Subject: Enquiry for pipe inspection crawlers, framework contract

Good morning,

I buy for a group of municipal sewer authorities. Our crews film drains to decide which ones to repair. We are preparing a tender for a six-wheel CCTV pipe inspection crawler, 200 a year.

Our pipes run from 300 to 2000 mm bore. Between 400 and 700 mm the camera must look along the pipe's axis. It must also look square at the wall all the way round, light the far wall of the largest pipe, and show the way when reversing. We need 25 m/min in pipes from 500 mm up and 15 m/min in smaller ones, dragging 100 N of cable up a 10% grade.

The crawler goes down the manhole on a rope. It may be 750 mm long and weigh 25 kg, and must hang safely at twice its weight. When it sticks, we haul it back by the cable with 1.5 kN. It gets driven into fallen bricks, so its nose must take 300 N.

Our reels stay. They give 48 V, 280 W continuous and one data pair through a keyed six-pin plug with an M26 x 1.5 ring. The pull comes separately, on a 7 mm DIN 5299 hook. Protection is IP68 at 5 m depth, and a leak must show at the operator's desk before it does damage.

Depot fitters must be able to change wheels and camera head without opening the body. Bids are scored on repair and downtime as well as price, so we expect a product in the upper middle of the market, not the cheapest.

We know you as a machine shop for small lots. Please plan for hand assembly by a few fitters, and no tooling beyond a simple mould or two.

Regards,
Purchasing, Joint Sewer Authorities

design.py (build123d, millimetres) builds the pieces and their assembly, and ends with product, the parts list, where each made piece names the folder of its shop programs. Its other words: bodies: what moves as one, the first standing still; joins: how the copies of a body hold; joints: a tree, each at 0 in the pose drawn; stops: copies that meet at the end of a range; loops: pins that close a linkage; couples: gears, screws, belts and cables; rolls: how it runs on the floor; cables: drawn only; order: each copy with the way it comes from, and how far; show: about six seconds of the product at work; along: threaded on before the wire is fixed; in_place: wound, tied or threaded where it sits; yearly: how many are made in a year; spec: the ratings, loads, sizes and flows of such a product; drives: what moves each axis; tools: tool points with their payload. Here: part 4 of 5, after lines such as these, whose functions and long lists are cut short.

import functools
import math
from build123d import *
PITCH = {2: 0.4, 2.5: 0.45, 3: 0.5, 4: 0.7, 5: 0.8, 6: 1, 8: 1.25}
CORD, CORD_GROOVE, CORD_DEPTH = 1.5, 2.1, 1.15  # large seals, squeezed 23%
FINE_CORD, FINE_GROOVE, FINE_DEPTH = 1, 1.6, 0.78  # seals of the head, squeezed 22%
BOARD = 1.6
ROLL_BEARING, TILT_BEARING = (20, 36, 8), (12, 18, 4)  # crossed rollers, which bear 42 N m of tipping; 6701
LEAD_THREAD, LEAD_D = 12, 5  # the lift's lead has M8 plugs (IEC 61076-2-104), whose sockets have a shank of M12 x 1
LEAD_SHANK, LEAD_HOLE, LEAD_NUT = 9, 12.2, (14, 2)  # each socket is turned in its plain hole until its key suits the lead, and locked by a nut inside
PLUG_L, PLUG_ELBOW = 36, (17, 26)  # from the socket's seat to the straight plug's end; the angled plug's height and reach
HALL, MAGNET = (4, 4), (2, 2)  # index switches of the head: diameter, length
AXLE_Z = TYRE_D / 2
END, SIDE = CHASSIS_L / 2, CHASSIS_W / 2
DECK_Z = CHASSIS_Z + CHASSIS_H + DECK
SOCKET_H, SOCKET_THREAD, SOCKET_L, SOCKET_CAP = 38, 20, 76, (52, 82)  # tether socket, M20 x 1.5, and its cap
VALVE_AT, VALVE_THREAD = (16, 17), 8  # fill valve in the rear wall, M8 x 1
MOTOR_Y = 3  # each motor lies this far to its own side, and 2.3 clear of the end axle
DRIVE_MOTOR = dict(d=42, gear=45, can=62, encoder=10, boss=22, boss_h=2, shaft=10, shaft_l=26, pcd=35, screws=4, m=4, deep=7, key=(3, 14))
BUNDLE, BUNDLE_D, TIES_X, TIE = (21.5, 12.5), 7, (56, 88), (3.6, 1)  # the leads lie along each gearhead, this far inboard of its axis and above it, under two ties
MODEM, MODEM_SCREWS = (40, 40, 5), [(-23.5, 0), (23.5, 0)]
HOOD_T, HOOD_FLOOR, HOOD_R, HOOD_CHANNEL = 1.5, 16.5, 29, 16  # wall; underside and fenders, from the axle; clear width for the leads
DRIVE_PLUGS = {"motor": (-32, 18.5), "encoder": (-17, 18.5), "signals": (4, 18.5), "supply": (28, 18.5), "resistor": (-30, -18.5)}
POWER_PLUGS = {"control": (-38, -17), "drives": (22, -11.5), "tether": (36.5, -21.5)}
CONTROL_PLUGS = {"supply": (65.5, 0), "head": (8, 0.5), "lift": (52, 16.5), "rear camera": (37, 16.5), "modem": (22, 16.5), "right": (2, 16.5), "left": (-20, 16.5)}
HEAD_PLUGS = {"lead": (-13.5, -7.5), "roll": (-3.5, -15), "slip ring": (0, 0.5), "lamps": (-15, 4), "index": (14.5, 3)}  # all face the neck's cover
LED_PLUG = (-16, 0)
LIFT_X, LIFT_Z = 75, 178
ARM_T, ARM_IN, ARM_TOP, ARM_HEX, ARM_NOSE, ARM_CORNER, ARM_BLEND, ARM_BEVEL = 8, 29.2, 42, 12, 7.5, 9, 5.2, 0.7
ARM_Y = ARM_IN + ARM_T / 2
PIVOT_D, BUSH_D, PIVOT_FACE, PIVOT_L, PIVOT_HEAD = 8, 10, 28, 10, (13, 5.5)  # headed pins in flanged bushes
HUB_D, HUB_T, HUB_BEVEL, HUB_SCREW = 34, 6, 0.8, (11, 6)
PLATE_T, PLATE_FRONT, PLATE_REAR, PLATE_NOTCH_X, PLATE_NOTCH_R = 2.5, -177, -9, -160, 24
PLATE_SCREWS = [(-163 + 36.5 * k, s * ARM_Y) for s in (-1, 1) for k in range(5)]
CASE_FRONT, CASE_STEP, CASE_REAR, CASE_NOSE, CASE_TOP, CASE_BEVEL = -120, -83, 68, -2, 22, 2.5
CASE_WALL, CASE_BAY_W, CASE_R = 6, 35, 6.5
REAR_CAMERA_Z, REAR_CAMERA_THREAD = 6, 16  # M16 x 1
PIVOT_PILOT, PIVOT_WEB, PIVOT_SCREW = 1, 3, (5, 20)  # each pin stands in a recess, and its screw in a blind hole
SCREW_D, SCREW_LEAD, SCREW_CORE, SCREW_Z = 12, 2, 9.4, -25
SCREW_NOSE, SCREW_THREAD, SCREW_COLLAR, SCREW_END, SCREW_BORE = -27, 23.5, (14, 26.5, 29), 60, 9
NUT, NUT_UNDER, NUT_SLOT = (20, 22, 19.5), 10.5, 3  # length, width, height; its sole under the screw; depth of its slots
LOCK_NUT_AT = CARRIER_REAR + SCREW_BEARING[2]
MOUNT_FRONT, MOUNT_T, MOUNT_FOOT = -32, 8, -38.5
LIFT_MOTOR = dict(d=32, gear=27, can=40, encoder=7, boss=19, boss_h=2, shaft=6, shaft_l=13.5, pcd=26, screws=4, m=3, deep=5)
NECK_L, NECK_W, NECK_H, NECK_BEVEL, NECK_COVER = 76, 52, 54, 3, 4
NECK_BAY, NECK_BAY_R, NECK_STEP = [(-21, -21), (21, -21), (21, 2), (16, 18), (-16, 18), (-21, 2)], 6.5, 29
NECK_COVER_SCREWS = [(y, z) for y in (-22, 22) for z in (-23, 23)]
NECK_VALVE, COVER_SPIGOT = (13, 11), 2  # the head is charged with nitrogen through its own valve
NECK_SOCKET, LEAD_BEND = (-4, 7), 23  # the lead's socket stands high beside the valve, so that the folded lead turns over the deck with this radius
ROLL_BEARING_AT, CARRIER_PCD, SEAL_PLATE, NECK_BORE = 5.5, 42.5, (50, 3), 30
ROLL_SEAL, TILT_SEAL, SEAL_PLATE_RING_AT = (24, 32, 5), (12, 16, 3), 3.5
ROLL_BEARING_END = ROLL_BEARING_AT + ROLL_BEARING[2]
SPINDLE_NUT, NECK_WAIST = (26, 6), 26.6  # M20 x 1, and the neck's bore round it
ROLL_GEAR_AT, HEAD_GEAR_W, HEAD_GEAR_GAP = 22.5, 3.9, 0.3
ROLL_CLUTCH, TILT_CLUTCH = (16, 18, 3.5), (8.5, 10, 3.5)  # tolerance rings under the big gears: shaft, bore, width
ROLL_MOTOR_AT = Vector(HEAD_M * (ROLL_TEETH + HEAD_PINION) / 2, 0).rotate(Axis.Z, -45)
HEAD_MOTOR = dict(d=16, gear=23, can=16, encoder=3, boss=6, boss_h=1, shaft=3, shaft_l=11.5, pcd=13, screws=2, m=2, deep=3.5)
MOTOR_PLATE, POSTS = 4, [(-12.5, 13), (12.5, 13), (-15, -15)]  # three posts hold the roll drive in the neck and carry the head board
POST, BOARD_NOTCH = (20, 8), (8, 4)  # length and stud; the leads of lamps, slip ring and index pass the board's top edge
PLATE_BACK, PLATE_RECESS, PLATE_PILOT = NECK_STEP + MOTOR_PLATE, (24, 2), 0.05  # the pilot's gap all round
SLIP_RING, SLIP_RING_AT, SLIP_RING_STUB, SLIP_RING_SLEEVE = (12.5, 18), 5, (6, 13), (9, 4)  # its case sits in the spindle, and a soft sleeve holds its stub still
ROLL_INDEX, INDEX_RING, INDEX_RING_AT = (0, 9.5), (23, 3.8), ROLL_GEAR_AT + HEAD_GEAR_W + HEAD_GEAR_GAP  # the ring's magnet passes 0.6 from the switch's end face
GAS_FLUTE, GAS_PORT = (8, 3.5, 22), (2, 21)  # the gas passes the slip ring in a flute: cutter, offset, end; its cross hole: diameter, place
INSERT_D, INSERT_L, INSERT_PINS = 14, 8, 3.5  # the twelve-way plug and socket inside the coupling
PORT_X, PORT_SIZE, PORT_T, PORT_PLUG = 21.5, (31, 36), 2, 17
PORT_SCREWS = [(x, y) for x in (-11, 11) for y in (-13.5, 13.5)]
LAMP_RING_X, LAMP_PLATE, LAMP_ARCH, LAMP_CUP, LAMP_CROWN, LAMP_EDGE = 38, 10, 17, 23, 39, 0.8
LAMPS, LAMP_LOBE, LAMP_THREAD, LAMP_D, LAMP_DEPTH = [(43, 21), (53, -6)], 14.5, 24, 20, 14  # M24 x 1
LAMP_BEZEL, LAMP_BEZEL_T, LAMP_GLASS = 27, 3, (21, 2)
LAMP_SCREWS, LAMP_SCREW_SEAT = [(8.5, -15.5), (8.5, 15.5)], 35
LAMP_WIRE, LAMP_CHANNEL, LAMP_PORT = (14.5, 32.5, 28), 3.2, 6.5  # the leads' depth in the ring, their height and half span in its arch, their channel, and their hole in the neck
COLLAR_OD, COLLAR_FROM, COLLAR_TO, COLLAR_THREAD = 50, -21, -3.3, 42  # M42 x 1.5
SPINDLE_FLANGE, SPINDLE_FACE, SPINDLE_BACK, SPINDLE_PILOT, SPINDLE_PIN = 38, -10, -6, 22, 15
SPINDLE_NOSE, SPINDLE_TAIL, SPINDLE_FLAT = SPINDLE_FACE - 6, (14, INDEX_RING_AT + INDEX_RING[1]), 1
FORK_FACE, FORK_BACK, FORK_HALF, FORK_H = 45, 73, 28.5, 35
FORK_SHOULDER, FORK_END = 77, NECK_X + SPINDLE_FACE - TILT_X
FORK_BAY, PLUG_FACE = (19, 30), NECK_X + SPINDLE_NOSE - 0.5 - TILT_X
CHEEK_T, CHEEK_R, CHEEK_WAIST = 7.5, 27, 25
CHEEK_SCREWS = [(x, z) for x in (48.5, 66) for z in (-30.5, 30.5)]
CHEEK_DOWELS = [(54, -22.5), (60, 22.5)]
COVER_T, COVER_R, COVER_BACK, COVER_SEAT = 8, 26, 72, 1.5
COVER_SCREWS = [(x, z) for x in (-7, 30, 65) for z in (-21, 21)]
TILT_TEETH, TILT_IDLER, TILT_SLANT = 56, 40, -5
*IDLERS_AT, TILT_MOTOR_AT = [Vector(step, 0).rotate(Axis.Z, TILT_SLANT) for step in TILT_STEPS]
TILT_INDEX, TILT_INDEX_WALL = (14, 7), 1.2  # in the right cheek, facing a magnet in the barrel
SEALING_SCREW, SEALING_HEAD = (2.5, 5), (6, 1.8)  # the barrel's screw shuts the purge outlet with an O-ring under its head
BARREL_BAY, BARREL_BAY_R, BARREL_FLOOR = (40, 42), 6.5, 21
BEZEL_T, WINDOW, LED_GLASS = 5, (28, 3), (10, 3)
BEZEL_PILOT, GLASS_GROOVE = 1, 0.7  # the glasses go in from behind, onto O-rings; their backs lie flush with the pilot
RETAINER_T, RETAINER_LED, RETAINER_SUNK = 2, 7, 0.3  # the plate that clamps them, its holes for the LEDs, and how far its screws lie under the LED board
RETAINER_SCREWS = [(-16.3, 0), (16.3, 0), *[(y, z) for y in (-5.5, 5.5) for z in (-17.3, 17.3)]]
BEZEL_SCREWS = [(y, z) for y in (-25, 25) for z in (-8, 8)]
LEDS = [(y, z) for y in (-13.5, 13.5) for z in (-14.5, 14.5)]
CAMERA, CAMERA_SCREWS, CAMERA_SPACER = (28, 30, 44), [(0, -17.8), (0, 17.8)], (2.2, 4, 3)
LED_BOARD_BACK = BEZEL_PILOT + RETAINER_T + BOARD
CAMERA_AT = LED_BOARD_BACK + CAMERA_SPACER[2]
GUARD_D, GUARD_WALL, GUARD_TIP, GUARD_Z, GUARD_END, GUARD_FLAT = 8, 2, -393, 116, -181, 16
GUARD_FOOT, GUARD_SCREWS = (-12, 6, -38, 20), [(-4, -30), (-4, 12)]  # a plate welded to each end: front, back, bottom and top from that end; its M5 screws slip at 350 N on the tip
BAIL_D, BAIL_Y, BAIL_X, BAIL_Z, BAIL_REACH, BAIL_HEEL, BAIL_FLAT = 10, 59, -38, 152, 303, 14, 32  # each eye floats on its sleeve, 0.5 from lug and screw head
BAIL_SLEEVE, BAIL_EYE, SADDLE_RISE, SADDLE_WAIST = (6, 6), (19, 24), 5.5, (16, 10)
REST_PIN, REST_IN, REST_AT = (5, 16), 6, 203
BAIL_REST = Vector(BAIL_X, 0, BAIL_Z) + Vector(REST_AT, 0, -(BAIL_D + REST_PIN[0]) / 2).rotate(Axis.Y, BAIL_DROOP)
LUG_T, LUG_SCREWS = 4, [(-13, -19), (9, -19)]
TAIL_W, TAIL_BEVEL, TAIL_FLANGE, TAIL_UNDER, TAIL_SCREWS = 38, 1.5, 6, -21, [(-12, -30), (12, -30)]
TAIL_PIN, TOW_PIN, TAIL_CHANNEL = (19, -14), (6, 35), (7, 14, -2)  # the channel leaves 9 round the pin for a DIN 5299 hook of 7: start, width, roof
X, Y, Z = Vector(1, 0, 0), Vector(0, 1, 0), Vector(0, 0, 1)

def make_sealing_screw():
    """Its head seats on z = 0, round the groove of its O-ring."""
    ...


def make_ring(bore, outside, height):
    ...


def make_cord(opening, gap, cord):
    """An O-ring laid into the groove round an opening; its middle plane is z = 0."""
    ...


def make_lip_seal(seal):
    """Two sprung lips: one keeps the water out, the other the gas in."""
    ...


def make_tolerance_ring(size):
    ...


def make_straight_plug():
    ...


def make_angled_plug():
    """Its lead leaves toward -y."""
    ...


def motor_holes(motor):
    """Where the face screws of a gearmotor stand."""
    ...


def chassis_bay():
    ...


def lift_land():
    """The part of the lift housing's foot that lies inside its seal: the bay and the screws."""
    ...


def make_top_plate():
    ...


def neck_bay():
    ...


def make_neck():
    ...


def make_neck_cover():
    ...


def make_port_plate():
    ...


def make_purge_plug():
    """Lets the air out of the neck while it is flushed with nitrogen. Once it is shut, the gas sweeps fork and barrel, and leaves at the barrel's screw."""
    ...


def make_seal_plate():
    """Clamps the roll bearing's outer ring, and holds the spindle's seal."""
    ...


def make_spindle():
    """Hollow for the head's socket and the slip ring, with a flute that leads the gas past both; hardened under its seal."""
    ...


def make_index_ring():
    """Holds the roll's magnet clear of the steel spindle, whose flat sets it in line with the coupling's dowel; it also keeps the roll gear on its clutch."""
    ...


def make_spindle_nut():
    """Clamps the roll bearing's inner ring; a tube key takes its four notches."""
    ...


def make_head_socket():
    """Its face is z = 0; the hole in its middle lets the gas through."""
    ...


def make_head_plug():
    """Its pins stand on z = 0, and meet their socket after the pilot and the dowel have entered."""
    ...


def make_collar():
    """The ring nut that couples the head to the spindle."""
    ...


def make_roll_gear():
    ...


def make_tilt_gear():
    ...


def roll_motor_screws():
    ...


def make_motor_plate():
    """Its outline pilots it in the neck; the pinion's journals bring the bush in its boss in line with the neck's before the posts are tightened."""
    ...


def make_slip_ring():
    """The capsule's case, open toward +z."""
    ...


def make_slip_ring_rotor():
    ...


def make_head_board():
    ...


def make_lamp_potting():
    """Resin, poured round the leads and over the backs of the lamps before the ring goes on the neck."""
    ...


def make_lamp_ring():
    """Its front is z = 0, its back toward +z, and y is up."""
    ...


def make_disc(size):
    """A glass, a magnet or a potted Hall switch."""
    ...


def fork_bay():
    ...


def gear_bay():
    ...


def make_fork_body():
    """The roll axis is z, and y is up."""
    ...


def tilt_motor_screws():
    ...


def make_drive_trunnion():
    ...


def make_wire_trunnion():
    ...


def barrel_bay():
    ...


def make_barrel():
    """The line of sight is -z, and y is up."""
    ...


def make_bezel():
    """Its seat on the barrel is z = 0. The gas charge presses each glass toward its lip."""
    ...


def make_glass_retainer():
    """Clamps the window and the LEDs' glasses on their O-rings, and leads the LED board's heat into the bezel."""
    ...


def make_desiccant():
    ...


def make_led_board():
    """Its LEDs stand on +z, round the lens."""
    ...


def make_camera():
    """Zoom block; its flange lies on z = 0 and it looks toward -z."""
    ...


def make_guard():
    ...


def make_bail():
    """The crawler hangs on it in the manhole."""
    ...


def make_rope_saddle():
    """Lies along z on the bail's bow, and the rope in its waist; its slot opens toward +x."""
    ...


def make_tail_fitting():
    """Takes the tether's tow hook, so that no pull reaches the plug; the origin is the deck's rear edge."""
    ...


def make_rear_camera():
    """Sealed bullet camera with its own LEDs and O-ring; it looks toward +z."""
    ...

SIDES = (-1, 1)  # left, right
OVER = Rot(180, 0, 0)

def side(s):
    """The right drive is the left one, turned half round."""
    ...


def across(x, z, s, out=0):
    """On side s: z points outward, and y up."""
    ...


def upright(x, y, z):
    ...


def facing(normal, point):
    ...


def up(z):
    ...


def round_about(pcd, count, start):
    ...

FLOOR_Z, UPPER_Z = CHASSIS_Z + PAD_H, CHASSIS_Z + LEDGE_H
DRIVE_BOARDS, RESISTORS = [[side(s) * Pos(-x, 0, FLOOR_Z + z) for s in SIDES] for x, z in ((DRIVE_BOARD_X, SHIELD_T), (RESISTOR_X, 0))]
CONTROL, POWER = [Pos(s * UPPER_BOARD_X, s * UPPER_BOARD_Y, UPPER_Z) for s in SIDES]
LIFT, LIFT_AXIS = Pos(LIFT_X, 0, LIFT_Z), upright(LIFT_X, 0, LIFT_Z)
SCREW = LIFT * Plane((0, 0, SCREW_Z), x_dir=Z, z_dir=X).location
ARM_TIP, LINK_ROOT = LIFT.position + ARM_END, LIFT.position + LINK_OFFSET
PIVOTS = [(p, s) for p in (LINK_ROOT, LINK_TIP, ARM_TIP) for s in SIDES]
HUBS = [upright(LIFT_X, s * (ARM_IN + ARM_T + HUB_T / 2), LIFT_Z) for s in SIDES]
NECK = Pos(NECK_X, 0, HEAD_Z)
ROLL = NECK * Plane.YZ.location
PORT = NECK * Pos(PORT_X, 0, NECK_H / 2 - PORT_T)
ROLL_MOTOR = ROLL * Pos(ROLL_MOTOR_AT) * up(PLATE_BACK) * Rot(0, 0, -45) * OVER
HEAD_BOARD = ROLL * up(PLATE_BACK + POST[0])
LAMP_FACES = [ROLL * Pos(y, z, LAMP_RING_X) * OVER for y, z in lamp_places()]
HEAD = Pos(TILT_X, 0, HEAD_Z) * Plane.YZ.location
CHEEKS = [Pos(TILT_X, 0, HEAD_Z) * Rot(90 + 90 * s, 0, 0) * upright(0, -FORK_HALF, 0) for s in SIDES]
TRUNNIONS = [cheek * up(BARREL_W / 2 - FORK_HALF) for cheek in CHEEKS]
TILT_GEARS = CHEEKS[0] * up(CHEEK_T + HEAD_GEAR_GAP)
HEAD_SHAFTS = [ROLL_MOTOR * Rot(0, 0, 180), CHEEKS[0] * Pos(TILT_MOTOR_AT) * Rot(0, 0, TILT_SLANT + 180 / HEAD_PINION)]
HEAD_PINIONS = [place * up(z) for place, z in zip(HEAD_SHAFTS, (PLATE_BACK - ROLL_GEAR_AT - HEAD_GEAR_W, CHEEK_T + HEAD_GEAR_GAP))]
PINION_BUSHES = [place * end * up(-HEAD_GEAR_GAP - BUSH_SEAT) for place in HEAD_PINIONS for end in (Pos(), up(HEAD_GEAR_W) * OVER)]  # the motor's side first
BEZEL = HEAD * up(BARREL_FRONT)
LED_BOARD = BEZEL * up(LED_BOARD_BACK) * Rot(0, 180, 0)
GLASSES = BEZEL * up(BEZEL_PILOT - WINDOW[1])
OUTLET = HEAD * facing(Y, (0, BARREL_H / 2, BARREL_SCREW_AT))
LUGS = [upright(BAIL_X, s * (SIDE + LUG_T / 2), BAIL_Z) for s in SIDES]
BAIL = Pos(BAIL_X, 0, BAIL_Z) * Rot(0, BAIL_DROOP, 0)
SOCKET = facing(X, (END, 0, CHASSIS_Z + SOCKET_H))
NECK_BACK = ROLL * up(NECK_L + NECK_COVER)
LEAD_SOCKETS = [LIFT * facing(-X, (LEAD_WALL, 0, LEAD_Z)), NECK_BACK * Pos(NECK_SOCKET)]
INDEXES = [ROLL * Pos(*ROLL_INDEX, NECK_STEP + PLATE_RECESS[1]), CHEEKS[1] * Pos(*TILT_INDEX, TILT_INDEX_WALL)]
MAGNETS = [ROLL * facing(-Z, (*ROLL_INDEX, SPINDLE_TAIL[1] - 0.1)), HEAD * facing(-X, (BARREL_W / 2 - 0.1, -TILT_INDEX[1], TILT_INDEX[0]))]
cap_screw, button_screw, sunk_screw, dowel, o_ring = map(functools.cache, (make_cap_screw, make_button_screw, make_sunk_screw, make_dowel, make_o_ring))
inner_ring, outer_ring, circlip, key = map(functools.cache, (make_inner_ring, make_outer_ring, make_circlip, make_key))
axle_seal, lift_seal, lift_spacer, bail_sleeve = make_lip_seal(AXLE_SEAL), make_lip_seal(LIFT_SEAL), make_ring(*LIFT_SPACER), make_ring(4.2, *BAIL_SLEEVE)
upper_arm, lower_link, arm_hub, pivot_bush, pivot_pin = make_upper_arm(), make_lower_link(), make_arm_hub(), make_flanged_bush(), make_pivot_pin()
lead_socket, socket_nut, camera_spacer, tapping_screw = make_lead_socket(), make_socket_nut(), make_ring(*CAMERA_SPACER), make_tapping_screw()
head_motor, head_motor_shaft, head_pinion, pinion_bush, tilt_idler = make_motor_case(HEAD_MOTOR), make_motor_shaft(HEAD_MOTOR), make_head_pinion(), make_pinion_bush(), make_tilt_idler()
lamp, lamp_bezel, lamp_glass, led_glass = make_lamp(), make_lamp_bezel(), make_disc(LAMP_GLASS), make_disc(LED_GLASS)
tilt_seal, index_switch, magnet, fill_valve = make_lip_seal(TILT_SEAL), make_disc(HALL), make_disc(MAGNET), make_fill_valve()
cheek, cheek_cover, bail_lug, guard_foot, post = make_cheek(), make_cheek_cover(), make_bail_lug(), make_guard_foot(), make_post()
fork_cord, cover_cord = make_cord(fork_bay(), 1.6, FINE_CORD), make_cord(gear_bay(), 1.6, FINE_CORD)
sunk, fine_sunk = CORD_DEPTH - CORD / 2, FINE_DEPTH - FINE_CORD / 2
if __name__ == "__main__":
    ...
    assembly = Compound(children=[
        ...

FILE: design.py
        LIFT * facing(X, (CASE_REAR, 0, REAR_CAMERA_Z)) * make_rear_camera(),  # Rear camera-1
        *[place * lead_socket for place in LEAD_SOCKETS],  # Lead socket
        *[place * up(-wall) * OVER * socket_nut for place, wall in zip(LEAD_SOCKETS, (CASE_WALL, NECK_COVER + COVER_SPIGOT))],  # Socket nut
        LEAD_SOCKETS[0] * make_straight_plug(),  # Straight plug-1

        LEAD_SOCKETS[1] * make_angled_plug(),  # Angled plug-1
        *[upright(LIFT_X, s * ARM_Y, LIFT_Z) * upper_arm for s in SIDES],  # Upper arm
        *[place * arm_hub for place in HUBS],  # Arm hub
        *[place * facing(Y, HUB_SCREW) * cap_screw(3, 16) for place in HUBS],  # Hub screw
        *[upright(LINK_ROOT.X, s * ARM_Y, LINK_ROOT.Z) * lower_link for s in SIDES],  # Lower link
        *[across(p.X, p.Z, s, ARM_IN) * OVER * pivot_bush for p, s in PIVOTS],  # Pivot bush
        *[across(p.X, p.Z, s, PIVOT_FACE) * pivot_pin for p, s in PIVOTS],  # Pivot pin
        *[across(p.X, p.Z, s, PIVOT_FACE + PIVOT_L + PIVOT_WEB) * button_screw(*PIVOT_SCREW) for p, s in PIVOTS],  # Pivot screw
        LIFT * up(ARM_TOP) * make_top_plate(),  # Top plate-1
        *[LIFT * Pos(x, y, ARM_TOP + PLATE_T) * sunk_screw(2.5, 6) for x, y in PLATE_SCREWS],  # Top plate screw
        NECK * make_neck(),  # Neck-1
        ROLL * up(NECK_L) * make_neck_cover(),  # Neck cover-1
        ROLL * up(NECK_L - fine_sunk) * make_cord(neck_bay(), 1.6, FINE_CORD),  # Neck seal-1
        *[ROLL * Pos(y, z, NECK_L + NECK_COVER) * cap_screw(2.5, 8) for y, z in NECK_COVER_SCREWS],  # Neck cover screw
        PORT * make_port_plate(),  # Port plate-1
        *[PORT * Pos(x, y, PORT_T) * button_screw(2.5, 5) for x, y in PORT_SCREWS],  # Port screw
        PORT * make_purge_plug(),  # Purge plug-1
        *[place * up(-fine_sunk) * o_ring(10, FINE_CORD) for place in (PORT, NECK * Pos(LAMP_RING_X + LAMP_SCREWS[0][0], 0, NECK_H / 2))],  # Port O-ring
        ROLL * up(ROLL_BEARING_AT) * outer_ring(ROLL_BEARING),  # Roll bearing-1
        ROLL * up(ROLL_BEARING_AT) * inner_ring(ROLL_BEARING),  # Roll bearing ring-1
        ROLL * make_seal_plate(),  # Seal plate-1
        ROLL * up(SEAL_PLATE_RING_AT) * o_ring(34, FINE_CORD),  # Seal plate O-ring-1
        ROLL * up(0.5 - SEAL_PLATE[1]) * make_lip_seal(ROLL_SEAL),  # Roll seal-1
        *[ROLL * place * up(-SEAL_PLATE[1]) * OVER * sunk_screw(2.5, 8) for place in round_about(CARRIER_PCD, 4, 45)],  # Seal plate screw
        ROLL * make_spindle(),  # Spindle-1
        ROLL * up(SPINDLE_FACE - 3) * o_ring(19.5),  # Pilot O-ring-1
        ROLL * Pos(0, SPINDLE_PIN, SPINDLE_BACK - 8) * dowel(3, 8),  # Spindle dowel-1
        ROLL * up(ROLL_BEARING_END) * make_spindle_nut(),  # Spindle nut-1
        ROLL * up(SPINDLE_NOSE) * make_head_socket(),  # Head socket-1
        ROLL * make_collar(),  # Collar-1
        ROLL * up(ROLL_GEAR_AT) * make_tolerance_ring(ROLL_CLUTCH),  # Roll clutch-1
        ROLL * up(ROLL_GEAR_AT) * make_roll_gear(),  # Roll gear-1
        ROLL * up(INDEX_RING_AT) * make_index_ring(),  # Index ring-1
        ROLL * up(NECK_STEP) * make_motor_plate(),  # Motor plate-1
        *[place * head_motor for place in (ROLL_MOTOR, CHEEKS[0] * Pos(TILT_MOTOR_AT))],  # Head motor
        *[place * head_motor_shaft for place in HEAD_SHAFTS],  # Head motor shaft
        *[place * head_pinion for place in HEAD_PINIONS],  # Head pinion
        *[place * pinion_bush for place in PINION_BUSHES],  # Pinion bush
        *[ROLL * Pos(p) * up(NECK_STEP + 2) * OVER * cap_screw(2, 5) for p in roll_motor_screws()],  # Roll motor screw
        ROLL * up(SLIP_RING_AT) * make_slip_ring(),  # Slip ring-1
        ROLL * up(SLIP_RING_AT) * make_slip_ring_rotor(),  # Slip ring rotor-1
        ROLL * up(NECK_STEP + PLATE_RECESS[1]) * make_ring(SLIP_RING_STUB[0], *SLIP_RING_SLEEVE),  # Slip ring sleeve-1
        *[place * index_switch for place in INDEXES],  # Index switch
        *[place * magnet for place in MAGNETS],  # Index magnet
        *[HEAD_BOARD * Pos(y, z) * OVER * post for y, z in POSTS],  # Post
        HEAD_BOARD * make_head_board(),  # Head board-1
        *[HEAD_BOARD * Pos(y, z, BOARD) * cap_screw(2.5, 6) for y, z in POSTS],  # Head board screw
        ROLL * up(LAMP_RING_X) * make_lamp_ring(),  # Lamp ring-1
        *[NECK * Pos(LAMP_RING_X + x, y, LAMP_SCREW_SEAT) * cap_screw(3, 14) for x, y in LAMP_SCREWS],  # Lamp ring screw
        *[place * up(-LAMP_DEPTH) * lamp for place in LAMP_FACES],  # Lamp
        *[place * lamp_bezel for place in LAMP_FACES],  # Lamp bezel
        *[place * up(LAMP_BEZEL_T - LAMP_GLASS[1] - 0.4) * lamp_glass for place in LAMP_FACES],  # Lamp glass
        ROLL * up(LAMP_RING_X) * make_lamp_potting(),  # Lamp potting-1
        HEAD * make_fork_body(),  # Fork body-1
        HEAD * up(PLUG_FACE) * make_head_plug(),  # Head plug-1
        *[place * cheek for place in CHEEKS],  # Cheek
        *[place * up(-fine_sunk) * fork_cord for place in CHEEKS],  # Cheek seal
        *[place * Pos(x, y, -4) * dowel(3, 8) for place in CHEEKS for x, y in CHEEK_DOWELS],  # Cheek dowel
        *[place * Pos(x, y, 2) * cap_screw(2.5, 8) for place in CHEEKS for x, y in CHEEK_SCREWS],  # Cheek screw
        *[place * up(CHEEK_T) * cheek_cover for place in CHEEKS],  # Cheek cover
        *[place * up(CHEEK_T - fine_sunk) * cover_cord for place in CHEEKS],  # Cover seal
        *[place * Pos(x, y, CHEEK_T + COVER_SEAT) * cap_screw(2.5, 6) for place in CHEEKS for x, y in COVER_SCREWS],  # Cover screw
        *[place * up(CHEEK_T - TILT_BEARING[2]) * outer_ring(TILT_BEARING) for place in CHEEKS],  # Tilt bearing
        *[place * up(CHEEK_T - TILT_BEARING[2]) * inner_ring(TILT_BEARING) for place in CHEEKS],  # Tilt bearing ring
        CHEEKS[1] * Pos(TILT_MOTOR_AT) * make_ring(5, HEAD_MOTOR["boss"], CHEEK_T),  # Cable bush-1
        *[CHEEKS[0] * Pos(p) * up(CHEEK_T - 2.2) * cap_screw(2, 8) for p in tilt_motor_screws()],  # Tilt motor screw
        *[CHEEKS[0] * Pos(p) * up(CHEEK_T - 4) * dowel(3, 10) for p in IDLERS_AT],  # Tilt idler pin
        *[TILT_GEARS * Pos(p) * Rot(0, 0, TILT_SLANT + turn) * tilt_idler for p, turn in zip(IDLERS_AT, (180 / TILT_IDLER, 0))],  # Tilt idler
        TILT_GEARS * make_tolerance_ring(TILT_CLUTCH),  # Tilt clutch-1
        TILT_GEARS * Rot(0, 0, TILT_SLANT) * make_tilt_gear(),  # Tilt gear-1
        HEAD * make_barrel(),  # Barrel-1
        OUTLET * make_sealing_screw(),  # Barrel screw-1
        OUTLET * up(fine_sunk) * o_ring(SEALING_SCREW[0], FINE_CORD),  # Outlet O-ring-1
        HEAD * Pos(0, -BARREL_BAY[1] / 2) * Rot(-90, 0, 0) * make_desiccant(),  # Desiccant-1
        TRUNNIONS[0] * make_drive_trunnion(),  # Drive trunnion-1
        TRUNNIONS[1] * make_wire_trunnion(),  # Wire trunnion-1
        *[place * up(0.25) * tilt_seal for place in CHEEKS],  # Tilt seal
        BEZEL * make_bezel(),  # Bezel-1
        BEZEL * up(fine_sunk) * make_cord(barrel_bay(), 1.6, FINE_CORD),  # Bezel seal-1
        *[BEZEL * Pos(y, z, 2 - BEZEL_T) * OVER * cap_screw(2, 8) for y, z in BEZEL_SCREWS],  # Bezel screw
        GLASSES * make_disc(WINDOW),  # Window-1
        GLASSES * up(-fine_sunk) * o_ring(WINDOW[0] - 2 * FINE_CORD, FINE_CORD),  # Window O-ring-1
        *[GLASSES * Pos(y, z) * led_glass for y, z in LEDS],  # LED glass
        *[GLASSES * Pos(y, z, -fine_sunk) * o_ring(LED_GLASS[0] - 2 * FINE_CORD, FINE_CORD) for y, z in LEDS],  # Glass O-ring
        BEZEL * up(BEZEL_PILOT) * make_glass_retainer(),  # Glass retainer-1
        *[BEZEL * Pos(y, z, BEZEL_PILOT + RETAINER_T - RETAINER_SUNK) * sunk_screw(2, 5) for y, z in RETAINER_SCREWS],  # Retainer screw
        LED_BOARD * make_led_board(),  # LED board-1
        *[BEZEL * Pos(y, z, LED_BOARD_BACK) * camera_spacer for y, z in CAMERA_SCREWS],  # Camera spacer
        BEZEL * up(CAMERA_AT) * make_camera(),  # Camera-1
        *[BEZEL * Pos(y, z, CAMERA_AT + 2) * cap_screw(2, 12) for y, z in CAMERA_SCREWS],  # Camera screw
        Pos(GUARD_END, 0, GUARD_Z) * Rot(0, 0, 180) * make_guard(),  # Guard-1
        *[upright(GUARD_END, s * (SIDE + GUARD_WALL), GUARD_Z) * guard_foot for s in SIDES],  # Guard foot
        *[across(GUARD_END + x, GUARD_Z + z, s, SIDE + 2 * GUARD_WALL) * button_screw(5, 12) for s in SIDES for x, z in GUARD_SCREWS],  # Guard screw
        *[place * bail_lug for place in LUGS],  # Bail lug
        *[across(BAIL_X + x, BAIL_Z + z, s, SIDE + LUG_T) * button_screw(4, 10) for s in SIDES for x, z in LUG_SCREWS],  # Lug screw
        *[across(BAIL_REST.X, BAIL_REST.Z, s, SIDE - REST_IN) * dowel(*REST_PIN) for s in SIDES],  # Stop pin
        BAIL * Pos(-BAIL_HEEL, 0, 0) * make_bail(),  # Bail-1
        BAIL * Plane((BAIL_REACH, 0, SADDLE_RISE), x_dir=-Z, z_dir=-Y).location * make_rope_saddle(),  # Rope saddle-1
        *[across(BAIL_X, BAIL_Z, s, SIDE + LUG_T) * bail_sleeve for s in SIDES],  # Bail sleeve
        *[across(BAIL_X, BAIL_Z, s, SIDE + LUG_T + BAIL_SLEEVE[1]) * button_screw(4, 10) for s in SIDES],  # Bail screw
        Pos(END, 0, DECK_Z) * make_tail_fitting(),  # Tail fitting-1
        upright(END + TAIL_PIN[0], TOW_PIN[1] / 2, DECK_Z + TAIL_PIN[1]) * dowel(*TOW_PIN),  # Tow pin-1
        *[facing(X, (END + TAIL_FLANGE, y, DECK_Z + z)) * cap_screw(5, 16) for y, z in TAIL_SCREWS],  # Tail screw
    ])


# ---- Product
def copies(name, *numbers):
    return [f"{name}-{k}" for k in numbers]


def every(name, count):
    return copies(name, *range(1, count + 1))


def made(name, material="aluminium 6061-T6", finish="aluminium", **more):
    return {name: {"folder": name.lower().replace(" ", "_"), "material": material, "finish": finish, **more}}


def bought(article, *names, **more):
    return {name: {"bought": article, **more} for name in names}


def thread(male, d, pitch, start, end):
    """Its ends are points, or heights on the piece's axis."""
    start, end = [[0, 0, p] if isinstance(p, (int, float)) else list(p) for p in (start, end)]
    return {"male": male, "d": d, "pitch": pitch, "from": start, "to": end}


def gearmotor(name, article, motor, grams, shaft_grams):
    holes = [thread(False, motor["m"], PITCH[motor["m"]], p, p - motor["deep"] * Z) for p in motor_holes(motor)]
    return bought(article, name, material="steel", finish="dark grey steel", grams=grams, threads=holes) | bought(article, f"{name} shaft", material="steel C45", finish="steel", grams=shaft_grams)


def cord(name, opening, gap, d):
    return bought(f"NBR O-ring, {d} mm cord, {opening.outer_wire().offset_2d(gap).length:.0f} mm round", name, material="rubber NBR", finish="black rubber")


def standoff(name, length, stud):
    threads = [thread(True, 2.5, PITCH[2.5], length, length + stud), thread(False, 2.5, PITCH[2.5], 0, 7)]
    return bought(f"male-female hexagon standoff M2.5 x {length} + {stud}, 4.5 across flats, brass", name, material="brass", finish="brass", threads=threads)


def hinge(name, base, body, at, axis, **more):
    return {"name": name, "type": "hinge", "on": base, "moves": body, "at": list(at), "axis": list(axis), **more}


def mesh(follows, drive, ratio, *between):
    return {"follows": follows, "drive": drive, "ratio": ratio, "between": list(between)}


def put(names, way=None, travel=0):
    """One step: the copies come from that way."""
    step = {"put": [names] if isinstance(names, str) else names}
    return step | {"from": list(way), "travel": travel} if way else step


def steer(names, *moves):
    """One step along several straight moves, from the place outward."""
    return put(names) | {"path": [list(move) for move in moves]}


def pour(names):
    return put(names) | {"in_place": "poured"}


def group(name, *steps):
    return {"group": name, "steps": list(steps)}


def bearing(name, k):
    return [f"{name}-{k}", f"{name} ring-{k}"]


def at(place, x=0, y=0, z=0):
    return (place * Pos(x, y, z)).position


def cable(d, body, *corners, finish="black rubber", ends_on=None):
    """Straight runs from corner to corner, joined by bends of 3.3 diameters; its last point may lie on another body."""
    points = [Vector(p) for p in corners]
    legs = [(b - a).normalized() for a, b in zip(points, points[1:])]
    through = [(points[0], legs[0])]
    for p, a, b in zip(points[1:], legs, legs[1:]):
        cut = 3.3 * d * math.tan(math.radians(a.get_angle(b)) / 2)
        through += [(p - a * cut, a), (p + b * cut, b)]
    through = [[body, list(p), list(way)] for p, way in through] + [[ends_on or body, list(points[-1]), list(legs[-1])]]
    return {"d": d, "finish": finish, "through": through}


def chassis_cables():
    power, control = [{name: at(place, *p, BOARD + 2.5) for name, p in plugs.items()} for place, plugs in ((POWER, POWER_PLUGS), (CONTROL, CONTROL_PLUGS))]
    left, right = [{name: at(place, *p, BOARD + 1) for name, p in DRIVE_PLUGS.items()} for place in DRIVE_BOARDS]
    lane, socket, modem, channel = 21.5, at(SOCKET, z=-14), FLOOR_Z + MODEM[2] / 2, AXLE_Z + HOOD_FLOOR + HOOD_T + 2
    out = lambda plug, y=lane: Vector(plug.X, y, plug.Z)
    over = lambda plug, z: Vector(plug.X, plug.Y, z)
    tied = lambda x, inward, rise: Vector(x, math.copysign(BUNDLE[0] - MOTOR_Y + inward, -x), AXLE_Z + BUNDLE[1] + rise)
    onto_hood = lambda s, inward, rise, y, z: [tied(s * 51, inward, rise), over(tied(s * 38, inward, rise), z), (s * 25, y, z)]
    across_hood = lambda *way: onto_hood(1, *way) + onto_hood(-1, *way)[::-1]
    to_modem = lambda s: [tied(s * 36, -1.7, -1.7), (s * 36, -s * lane, 90), (s * 36, -s * lane, modem), (s * 28, -s * lane, modem), (s * 24, -s * 16, modem), (s * MODEM[0] / 2, -s * 16, modem)]  # down the hood's duct
    red, grey = {"finish": "red plastic"}, {"finish": "grey plastic"}
    drives, tether, pair, lead_socket = power["drives"], power["tether"], power["control"] - (BOARD + 2.5) * Z, at(LEAD_SOCKETS[0], z=-LEAD_SHANK)
    runs = [
        cable(3, "chassis", socket + 3 * Z, (168, 0, 99), (169, -lane, 105), (171, -20, tether.Z), tether, **red),
        cable(1.5, "chassis", socket - 3 * Z, (172.5, 0, 93), (172.5, -18, 93), (150, -19, 112), tied(110, -1.7, -1.7), *to_modem(1), **grey),
        cable(2.5, "chassis", drives - 3 * Y, drives + Vector(-12, -3), (114, -lane, drives.Z), (104, -lane, 124), tied(94, -1.3, 1.3), tied(right["supply"].X, -1.3, 1.3), (right["supply"].X, -lane, 104), right["supply"], **red),
        cable(2.5, "chassis", drives + 3 * Y, drives + Vector(-16, 3), (104, -lane, drives.Z), (97, -lane, 126), tied(90, 1.3, -1.3), *across_hood(1.3, -1.3, 0, channel),
              tied(left["supply"].X, 1.3, -1.3), left["supply"], **red),
        cable(2, "chassis", pair, (pair.X, pair.Y, 126), tied(62, -1.3, 1.3), *onto_hood(1, -1.3, 1.3, -3, channel + 3), (-20, -3, channel + 3), control["supply"] + 14 * X, control["supply"], **red),
        cable(1.5, "chassis", control["left"], out(control["left"]), (control["left"].X, lane, 112), over(left["signals"], 90), left["signals"], **grey),
        cable(1.5, "chassis", control["right"], out(control["right"]), (control["right"].X, lane, 121.7), tied(-98, 1.7, 1.7), *across_hood(1.7, 1.7, 1, channel + 3)[::-1],
              tied(right["signals"].X, 1.7, 1.7), right["signals"], **grey),
        cable(1.5, "chassis", control["modem"], out(control["modem"]), (control["modem"].X + 6, lane, 125), tied(-70, -1.7, -1.7), *to_modem(-1), **grey),
        # The deck's three leads each lie in a loop over the control board, between the gear shields, so that they are plugged in with the deck held up.
        cable(1.5, "chassis", control["rear camera"], out(control["rear camera"]), (-95, 15, 141), (-155, 15, 141), (-155, 4.5, 141), (-50, 12.5, 140.5), (-33, 12.5, 140.5), (-33, 12.5, 169), (15, 12.5, 169),
              (30, 5, 171), (54, 5, 171), (54, 5, 193.5), (108, 0, 193.5), (114, 0, LIFT_Z + REAR_CAMERA_Z), at(LIFT, CASE_REAR - 22, 0, REAR_CAMERA_Z), **grey),
        cable(1.5, "chassis", control["lift"], out(control["lift"]), (-80, 15, 144), (-160, 15, 144), (-160, 4, 144), (-66, 4, 144), (-52, 4, 140.5), (-36.5, 4, 140.5), (-36.5, 4, LIFT_Z + SCREW_Z),
              at(SCREW, 0, -4, MOUNT_FRONT - LIFT_MOTOR["gear"] - LIFT_MOTOR["can"] - LIFT_MOTOR["encoder"]), **red),
        cable(2.5, "chassis", control["head"], control["head"] - 20 * X, (-146, 4.5, 138), (-166, 4.5, 141), (-166, -12.5, 141), (-33, -12.5, 140.5), (-33, -12.5, 168.5), (12, -12.5, 168.5),
              (30, -4, 170.4), (58.5, -4, 170.4), (58.5, 0, lead_socket.Z), lead_socket, **grey),
    ]
    for s, board, resistor in zip(SIDES, (left, right), RESISTORS):
        turn = lambda x, y, z: at(side(s), x, y, z)
        runs.append(cable(2.5, "chassis", turn(-150, 19 - MOTOR_Y, 99.5), turn(-148, lane + 1, 96), over(board["motor"], 84), board["motor"], **red))
        runs.append(cable(1.5, "chassis", turn(-160, 17.8 - MOTOR_Y, AXLE_Z), turn(-160, lane, AXLE_Z), turn(-158, lane, 90), over(board["encoder"], 82), board["encoder"], **grey))
        runs.append(cable(1.5, "chassis", at(resistor, 0, 14.5, 2.5), at(resistor, 0, 20, 2.5), at(resistor, 3, 20, 14), over(board["resistor"], 83), board["resistor"], **red))
    return runs


def lift_lead():
    """A drag-chain cable for bends of four diameters, 180 from plug to plug: it arches between the folded arms, and draws out to one bend when they are raised and the plugs are 155 apart."""
    height, reach = PLUG_ELBOW
    plug, turn = at(LEAD_SOCKETS[1], 0, -reach, height), -60
    through = [("chassis", at(LEAD_SOCKETS[0], z=PLUG_L), -X), ("arms", (-44, 6, 213), -X.rotate(Axis.Y, -15)), ("neck", plug + LEAD_BEND * (X - X.rotate(Axis.Y, turn)), Z.rotate(Axis.Y, turn)), ("neck", plug, Z)]
    return {"d": LEAD_D, "finish": "black rubber", "through": [[body, list(p), list(way)] for body, p, way in through]}


def head_cables():
    grey = {"finish": "grey plastic"}
    neck = lambda *points: [at(ROLL, *p) for p in points]
    fork = lambda *points: [at(HEAD, *p) for p in points]
    plug = lambda name, z: [(*HEAD_PLUGS[name], z), (*HEAD_PLUGS[name], PLATE_BACK + POST[0] + BOARD + 1)]
    hole, lane, back, notch, port = TILT_MOTOR_AT, FORK_HALF + CHEEK_T + 2.6, PLUG_FACE - INSERT_L, 15.6, LAMP_RING_X + LAMP_SCREWS[0][0]
    depth, height, _ = LAMP_WIRE
    runs = [
        cable(2, "neck", *neck((-2, 10, NECK_L + NECK_COVER - LEAD_SHANK), (-2, 10, 63), (16, 7, 66), (8, -4, 66), *plug("lead", 66)), **grey),
        cable(1, "neck", *neck((ROLL_MOTOR_AT.X - 7.5, -10.5, 69), *plug("roll", 69)), **grey),
        cable(2, "neck", *neck((0, 0, SLIP_RING_AT + SLIP_RING[1] + SLIP_RING_STUB[1]), (0, 0, 43), (0, notch, 43), (0, notch, 63), *plug("slip ring", 63)), **grey),
        cable(1, "neck", *neck((1, ROLL_INDEX[1], NECK_STEP + PLATE_RECESS[1] + HALL[1]), (1, ROLL_INDEX[1], 38), (2.5, notch, 42), (2.5, notch, 63), *plug("index", 63)), **grey),
        cable(1, "neck", *neck((-1, height - 3, port), (-2.3, notch, port), (-2.3, notch, 63), *plug("lamps", 63)), **grey),
        cable(2, "fork", *neck((0, -3, SLIP_RING_AT), (0, -3, SPINDLE_NOSE + INSERT_L)), **grey),
        cable(1, "fork", *fork((-2, 2.5, back), (-2, 2.5, 70), (-2, 8, 58), (19, 8.5, hole.X), (19, hole.Y, hole.X), (13.5, hole.Y, hole.X)), **grey),
        cable(2, "fork", *fork((1, 2.5, back), (1, 2.5, 71), (1, -hole.Y, hole.X + 1.2), (lane, -hole.Y, hole.X + 1.2), (lane, 0, 0), (CAMERA[0] / 2, 0, 0)), ends_on="barrel", **grey),
        cable(1, "fork", *fork((FORK_HALF + TILT_INDEX_WALL + HALL[1], -TILT_INDEX[1], TILT_INDEX[0]), (lane, -TILT_INDEX[1], TILT_INDEX[0]), (lane, -hole.Y - 1.6, hole.X - 0.4), (8, -hole.Y - 0.5, hole.X - 0.8), (2.5, -1, 70), (2.5, -1, back)), **grey),
        cable(1, "barrel", *fork((CAMERA[0] / 2, 0, -12), (18, 0, -12)), at(LED_BOARD, *LED_PLUG, -1), **grey),
    ]
    return runs


def wheel_body(k):
    """All that turns with axle k."""
    parts = [f"{name}-{k}" for name in ("Axle bearing ring", "Wheel bearing ring", "Axle gear", "Axle circlip", "Base hub", "Base tyre", "Axle screw")]
    if k in MIDDLE:
        return parts + [f"{name}-{MIDDLE[k]}" for name in ("Drive axle", "Drive key", "Bevel wheel", "Wheel cap")]
    n = ENDS[k]
    parts += [f"{name}-{n}" for name in ("End axle", "End key", "End cap", "Wheel extender", "Rim", "Tyre")]
    return parts + copies("Bead ring", 2 * n - 1, 2 * n) + copies("Rim screw", *range(4 * n - 3, 4 * n + 1))


def cartridge(k):
    """An axle in its housing, built aside. At the ends it is pushed through a gear that one hand holds; in the middle the gears are slid on afterwards."""
    out = Y if k > 3 else -Y
    axle, shaft_key = (f"Drive axle-{MIDDLE[k]}", f"Drive key-{MIDDLE[k]}") if k in MIDDLE else (f"End axle-{ENDS[k]}", f"End key-{ENDS[k]}")
    built = group(f"cartridge {k}", put(f"Axle housing-{k}"), put(f"Housing O-ring-{k}", -out, 12), put(bearing("Axle bearing", k), -out, 15), put(bearing("Wheel bearing", k), out, 25),
                  put(axle, out, 75), put(f"Axle seal-{k}", out, 45), put(shaft_key, X if k <= 3 else -X, 20))
    fitted = [put(f"@cartridge {k}", out, 50), put(copies("Housing screw", *range(4 * k - 3, 4 * k + 1)), out, 35)]
    if k in MIDDLE:
        return [built, *fitted, steer(f"Axle gear-{k}", -27.5 * out, 90 * Z)]
    return [built, put(f"Axle gear-{k}", Z, 90), *fitted, steer(f"Axle circlip-{k}", -6 * out, 70 * Z)]


def bevel_wheel_on(k):
    out = Y if k > 3 else -Y
    return [steer(f"Bevel wheel-{MIDDLE[k]}", -15.5 * out, 90 * Z), steer(f"Axle circlip-{k}", -6 * out, 70 * Z)]


def idler(k):
    out = Y if k > 2 else -Y
    return [put(f"Idler pin-{k}", out, 30), group(f"idler {k}", put(f"Idler gear-{k}"), put(bearing("Idler bearing", k), -out, 15)),
            steer(f"@idler {k}", -13 * out, 90 * Z), steer(f"Idler circlip-{k}", -6 * out, 70 * Z)]


def drive_unit(k):
    inward = X if k == 1 else -X
    return [group(f"drive {k}", put(f"Motor bracket-{k}"), put([f"Drive motor-{k}", f"Drive motor shaft-{k}"], -inward, 35), put(copies("Drive motor screw", *range(4 * k - 3, 4 * k + 1)), inward, 20),
                  group(f"pinion {k}", put(f"Bevel pinion-{k}"), put(bearing("Pinion bearing", k), -inward, 15)), put(f"@pinion {k}", inward, 25)),
            steer(f"@drive {k}", -7 * inward, 90 * Z), put(copies("Bracket dowel", 2 * k - 1, 2 * k), Z, 80), put(copies("Bracket screw", 2 * k - 1, 2 * k), Z, 80)]


def wheel(k):
    out = Y if k > 3 else -Y
    steps = [group(f"base wheel {k}", put(f"Base hub-{k}"), put(f"Base tyre-{k}", out, 40)), put(f"@base wheel {k}", out, 60)]
    cap = [put(f"Wheel cap-{MIDDLE[k]}" if k in MIDDLE else f"End cap-{ENDS[k]}", out, 40), put(f"Axle screw-{k}", out, 55)]
    if k in MIDDLE:
        return steps + cap
    n = ENDS[k]
    return steps + [put(f"Wheel extender-{n}", out, 30), *cap,
                    group(f"wheel {n}", put(f"Rim-{n}"), put(f"Tyre-{n}", out, 70), put(f"Bead ring-{2 * n - 1}", -out, 20), put(f"Bead ring-{2 * n}", out, 20)),
                    put(f"@wheel {n}", out, 50), put(copies("Rim screw", *range(4 * n - 3, 4 * n + 1)), out, 50)]


def both_sides(*steps):
    """Each (name, copies a side, travel) goes in from the left, then from the right."""
    return [put(copies(name, *range(k * n + 1, k * n + n + 1)), s * Y, travel) for name, n, travel in steps for k, s in enumerate(SIDES)]


AXLE_NAMES = ["left wheels", "left middle", "left rear", "right wheels", "right middle", "right rear"]  # each side is counted at its front axle
IDLER_NAMES = ["left front idler", "left rear idler", "right front idler", "right rear idler"]
ROTOR_NAMES, SHOE_NAMES = ["left motor", "right motor"], ["left shoe", "right shoe"]
MIDDLE, ENDS = {2: 1, 5: 2}, {1: 1, 3: 2, 4: 3, 6: 4}  # axle number: number of its own pieces
AHEAD = {1: 1, 2: 2, 3: 4, 4: 5}  # idler number: the axle ahead of it
STAINLESS, STEEL = ("stainless steel 303", "stainless steel"), ("alloy steel 42CrMo4", "blackened steel")  # the steel is bought toughened, 30 HRC
SEAL_STEEL = ("stainless steel 420", "stainless steel")  # hardened to 50 HRC where a lip runs
BRASS, BRONZE = ("brass C360", "brass"), ("phosphor bronze", "bronze")
RUBBER, GLASS = {"material": "rubber NBR", "finish": "black rubber"}, {"material": "glass", "finish": "clear"}

CLIP, C45 = {"material": "spring steel", "finish": "blackened spring steel", "flexible": True}, {"material": "steel C45", "finish": "bright steel"}
HARDENED, RESIN = {"material": "case-hardening steel 16MnCr5", "finish": "steel"}, {"material": "epoxy resin", "finish": "black plastic"}
# The screws are A2. They, the spindle's nut and the bezels go in with medium thread-lock, and the collar with grease; the wheels' screws, which come out in use, have a nylon patch.
BRIGHT = {"finish": "stainless steel"}
WET = {"material": "stainless steel", **BRIGHT}
FLUSH = [at(NECK_BACK, *NECK_VALVE, -11), at(ROLL, y=GAS_FLUTE[1]), at(OUTLET, z=-7)]  # the head's nitrogen: from the neck's valve past the slip ring, and on through the coupling to the barrel's outlet

product = {
    "name": "Six-wheel pipe inspection CCTV crawler",
    "yearly": 200,
    "pieces": {
        **made("Chassis"), **made("Deck"), **made("Motor bracket"), **made("Axle housing"), **made("End axle", *SEAL_STEEL), **made("Drive axle", *SEAL_STEEL),
        **made("Axle gear", *STEEL), **made("Idler gear", *STEEL), **made("Idler pin", *STAINLESS), **made("Gear shield", "aluminium 5052-H32"), **made("Bevel hood", "PA12", "natural white nylon"),
        **made("Base hub"), **made("Base tyre", "rubber NR", "black rubber"), **made("Wheel cap", *STAINLESS), **made("End cap", *STAINLESS), **made("Wheel extender", finish="black anodised"),
        **made("Rim", finish="black anodised"), **made("Bead ring"),
        **made("Lift housing"), **made("Screw carrier"), **made("Motor mount"), **made("Lift crank", *BRONZE), **made("Shoe", STEEL[0], "steel"), **made("Lift shaft", *STAINLESS),
        **made("Lift screw", STEEL[0], "steel", threads=[thread(True, SCREW_D, SCREW_LEAD, -SCREW_THREAD, SCREW_THREAD), thread(True, 8, PITCH[8], SCREW_END, LOCK_NUT_AT - 1)]),
        **made("Lift nut", *BRONZE, threads=[thread(False, SCREW_D, SCREW_LEAD, -NUT[0] / 2, NUT[0] / 2)]),
        **made("Upper arm"), **made("Lower link"), **made("Arm hub"), **made("Pivot pin", *STAINLESS), **made("Top plate", "aluminium 5052-H32", "black anodised"),
        **made("Neck"), **made("Neck cover"), **made("Port plate", "stainless steel 304", "stainless steel"), **made("Purge plug", *STAINLESS),
        **made("Seal plate", finish="black anodised"), **made("Motor plate"), **made("Index ring"),
        **made("Spindle", *SEAL_STEEL, threads=[thread(True, ROLL_BEARING[0], 1, ROLL_BEARING_END + SPINDLE_NUT[1], ROLL_BEARING_END + 1.4)]),
        **made("Spindle nut", *BRASS, threads=[thread(False, ROLL_BEARING[0], 1, 0, SPINDLE_NUT[1])]),
        **made("Collar", threads=[thread(False, COLLAR_THREAD, 1.5, COLLAR_FROM, SPINDLE_FACE - 2)]), **made("Fork body", threads=[thread(True, COLLAR_THREAD, 1.5, FORK_END, FORK_SHOULDER + 3)]),
        **made("Roll gear", *BRASS), **made("Head pinion", STEEL[0], "steel"), **made("Pinion bush", *BRONZE), **made("Tilt idler", *BRASS), **made("Tilt gear", *BRASS),
        **made("Lamp ring"), **made("Lamp bezel", threads=[thread(True, LAMP_THREAD, 1, -1.6, -5)]),
        **made("Cheek"), **made("Cheek cover"), **made("Barrel"), **made("Bezel"), **made("Glass retainer", "aluminium 5052-H32", "black anodised"),
        **made("Drive trunnion", *SEAL_STEEL), **made("Wire trunnion", *SEAL_STEEL),
        **made("Guard", "stainless steel 304", "stainless steel"), **made("Bail", "stainless steel 304", "stainless steel"), **made("Rope saddle", "stainless steel 304", "stainless steel"),
        **made("Guard foot", "stainless steel 304", "stainless steel"), **made("Bail lug", "stainless steel 304", "stainless steel"), **made("Tail fitting"),
        **made("Drive board", "FR4", "green"), **made("Control board", "FR4", "green"), **made("Power board", "FR4", "green"), **made("Head board", "FR4", "green"), **made("LED board", "FR4", "white"),
        **gearmotor("Drive motor", "planetary gear motor 42 mm, 24 V, 90 W, 43:1, 94 rpm, 6.8 N m, encoder", DRIVE_MOTOR, 830, 20),
        **gearmotor("Lift motor", "planetary gear motor 32 mm, 24 V, 11 W, 80 rpm, 0.75 N m, encoder", LIFT_MOTOR, 245, 5),
        **gearmotor("Head motor", "planetary gear motor 16 mm, 12 V, 2 W, 14 rpm, 0.35 N m, encoder", HEAD_MOTOR, 42, 1),
        **bought("straight bevel gear, module 1.5, 36 teeth, case-hardened, bore 15 with keyway", "Bevel wheel", **HARDENED),
        **bought("straight bevel gear, module 1.5, 18 teeth, case-hardened, bore 10 with keyway, hub 17 k5", "Bevel pinion", **HARDENED),
        **bought("knobby tyre 215 x 64, foam filled", "Tyre", material="rubber", finish="black rubber", grams=900),
        **bought("BEARING 6002", "Axle bearing", "Axle bearing ring"), **bought("BEARING 6202", "Wheel bearing", "Wheel bearing ring"), **bought("BEARING 6000", "Idler bearing", "Idler bearing ring"),
        **bought("BEARING 6802", "Lift bearing", "Lift bearing ring"), **bought("BEARING 6803", "Pinion bearing", "Pinion bearing ring"),
        **bought("crossed roller bearing RB2008, 20 x 36 x 8", "Roll bearing", "Roll bearing ring", material="bearing steel", finish="steel"),
        **bought("thrust ball bearing F8-19M, 8 x 19 x 7", "Thrust bearing", "Thrust bearing ring", material="bearing steel", finish="steel"),
        **bought("sintered bronze bush 8 x 10 x 5", "Screw bush", material="sintered bronze", finish="bronze"),
        **bought("ball bearing 6701, 12 x 18 x 4", "Tilt bearing", "Tilt bearing ring", material="bearing steel", finish="steel"),
        **bought("twin-lip pressure shaft seal 20 x 35 x 6, NBR, 5 bar, stainless springs", "Axle seal", **RUBBER, grams=7), **bought("twin-lip pressure shaft seal 15 x 24 x 5, NBR, 5 bar, stainless springs", "Lift seal", **RUBBER, grams=3),
        **bought("twin-lip pressure shaft seal 24 x 32 x 5, NBR, 5 bar, stainless springs", "Roll seal", **RUBBER, grams=4), **bought("twin-lip shaft seal 12 x 16 x 3, NBR, 1 bar", "Tilt seal", **RUBBER, grams=0.5),
        **bought("ORING 37.5x1.5", "Housing O-ring"), **bought("ORING 34x1", "Seal plate O-ring"), **bought("ORING 19.5x1.5", "Pilot O-ring"),
        **bought("ORING 10x1", "Port O-ring"), **bought("ORING 26x1", "Window O-ring"), **bought("ORING 8x1", "Glass O-ring"), **bought("ORING 2.5x1", "Outlet O-ring"),
        **cord("Deck seal", chassis_bay(), 2, CORD), **cord("Lift housing seal", lift_land(), 2, CORD), **cord("Neck seal", neck_bay(), 1.6, FINE_CORD),
        **cord("Cheek seal", fork_bay(), 1.6, FINE_CORD), **cord("Cover seal", gear_bay(), 1.6, FINE_CORD), **cord("Bezel seal", barrel_bay(), 1.6, FINE_CORD),
        **bought("shaft circlip DIN 471 10 x 1, groove 9.6 x 1.1", "Idler circlip", **CLIP), **bought("shaft circlip DIN 471 15 x 1, groove 14.3 x 1.1", "Axle circlip", **CLIP),
        **bought("parallel key DIN6885 B 5 x 5 x 10, steel C45", "End key", **C45), **bought("parallel key DIN6885 B 5 x 5 x 25, steel C45", "Lift key", **C45),
        **bought("parallel key DIN6885 B 5 x 5 x 22, steel C45", "Drive key", **C45),
        **bought("flanged plain bush 8 x 10 x 7.5, flange 15, plastic", "Pivot bush", material="filled pa6 with solid lubricant", finish="dark grey plastic", grams=0.45),
        **bought("sealing screw M2.5 x 5, pan head with a groove for an O-ring, A2", "Barrel screw", **WET, threads=[thread(True, SEALING_SCREW[0], PITCH[SEALING_SCREW[0]], 0, -SEALING_SCREW[1])]),
        **bought("desiccant pad 30 x 20 x 4, molecular sieve, self-adhesive", "Desiccant", material="felt", finish="white felt", grams=2),
        **bought("thrust washer 15.2 x 28 x 1, acetal", "Thrust washer", material="acetal (POM)", finish="dark grey plastic"),
        **bought("tolerance ring 16 x 18 x 3.5, slips at 1.5 N m", "Roll clutch", material="stainless spring steel", **BRIGHT, grams=0.4),
        **bought("tolerance ring 8.5 x 10 x 3.5, slips at 1.5 N m", "Tilt clutch", material="stainless spring steel", **BRIGHT, grams=0.2),
        **bought("epoxy potting resin", "Lamp potting", **RESIN), **bought("silicone sleeve 6 x 9 x 4", "Slip ring sleeve", material="silicone", finish="black rubber"),
        **bought("potted Hall switch 4 x 4, 3.3 V, open drain", "Index switch", material="epoxy resin", finish="black plastic"), **bought("MAGNET 2x2", "Index magnet"),
        **bought("thick-film resistor TO-247, 10 ohm, 100 W, insulated base, with leads", "Brake resistor", material="epoxy resin", finish="black plastic", grams=6),
        **bought("cable tie 3.6 x 200, nylon, 180 N", "Cable tie", material="pa66", finish="natural white nylon", flexible=True),
        **bought("nylon cable bush 5 x 6 x 7.5", "Cable bush", material="PA6", finish="white plastic"),
        **standoff("Post", *POST),
        **bought("spacer sleeve 4.2 x 6 x 6, A2", "Bail sleeve", **WET), **bought("spacer sleeve 2.2 x 4 x 3, A2", "Camera spacer", **WET), **bought("shim ring 15.2 x 18 x 1, A2", "Lift spacer", **WET),
        **bought("panel connector M8, eight ways, 30 V 1.5 A, IP68, front mounting for a lock nut, with pigtail", "Lead socket", material="brass", finish="nickel-plated", grams=11,
                 threads=[thread(True, LEAD_THREAD, 1, 0, -LEAD_SHANK), thread(True, 8, 1, 11, 5)]),
        **bought("thin panel nut M12x1, hexagon 14, 2 thick, brass", "Socket nut", material="brass", finish="nickel-plated", threads=[thread(False, LEAD_THREAD, 1, 0, LEAD_NUT[1])]),
        **bought("straight moulded plug M8, eight ways, IP68, on drag-chain cable", "Straight plug", material="TPU", finish="black plastic", grams=6, threads=[thread(False, 8, 1, 5, 11)]),
        **bought("angled moulded plug M8, eight ways, IP68, on drag-chain cable", "Angled plug", material="TPU", finish="black plastic", grams=6, threads=[thread(False, 8, 1, 5, 11)]),
        **bought("socket insert 14 mm, twelve ways, 2 A", "Head socket", material="PBT-GF30", finish="black plastic"), **bought("pin insert 14 mm, twelve ways, 2 A", "Head plug", material="PBT-GF30", finish="black plastic"),
        **bought("bulkhead socket, six pins, keyed, 60 V 13 A, IP68", "Tether socket", **WET, grams=140, threads=[thread(True, SOCKET_THREAD, 1.5, 0, -14), thread(True, 26, 1.5, SOCKET_CAP[0], SOCKET_L)]),
        **bought("screw cap M26 x 1.5 for the bulkhead socket", "Socket cap", material="PA6", finish="#b5282a plastic", threads=[thread(False, 26, 1.5, SOCKET_CAP[0], SOCKET_L)]),
        **bought("Schrader fill valve M8 x 1 with cap", "Fill valve", material="brass", finish="nickel-plated", threads=[thread(True, VALVE_THREAD, 1, 0, -9)]),
        **bought("rear view camera M16 x 1 with LEDs, 12 V 2 W, IP68", "Rear camera", material="stainless steel", finish="black plastic", grams=25, threads=[thread(True, REAR_CAMERA_THREAD, 1, 0, -7)]),
        **bought("1080p block camera, 10x zoom, 12 V 3 W", "Camera", material="PC", finish="black plastic", grams=75),
        **bought("two-wire video and data modem module, 12 V 2 W", "Modem", material="FR4", finish="grey zinc steel", grams=20),
        **bought("DC-DC converter, eighth brick, 48 V to 24 V, 400 W, 96%", "Power brick", material="aluminium", finish="black plastic", grams=45),
        **bought("thermal pad 36 x 22 x 1.5, self-adhesive", "Thermal pad", material="silicone", finish="blue rubber"),
        **bought("capsule slip ring, 12 ways, 2 A", "Slip ring", "Slip ring rotor", material="PC", finish="black plastic"),
        **bought("potted LED lamp with reflector and driver, 20 mm, 24 V 5 W, IP68", "Lamp", material="aluminium", finish="chrome", grams=5),
        **bought("toughened glass disc 21 x 2", "Lamp glass", **GLASS), **bought("toughened glass disc 10 x 3", "LED glass", **GLASS), **bought("sapphire glass window 28 x 3", "Window", **GLASS),
        **bought("ISO4762 M2x5", "Roll motor screw", **BRIGHT), **bought("ISO4762 M2x8", "Tilt motor screw", "Bezel screw", **BRIGHT), **bought("ISO4762 M2x12", "Camera screw", **BRIGHT),
        **bought("ISO4762 M2.5x6", "Cover screw", "Head board screw", **BRIGHT), **bought("ISO4762 M2.5x8", "Neck cover screw", "Cheek screw", **BRIGHT),
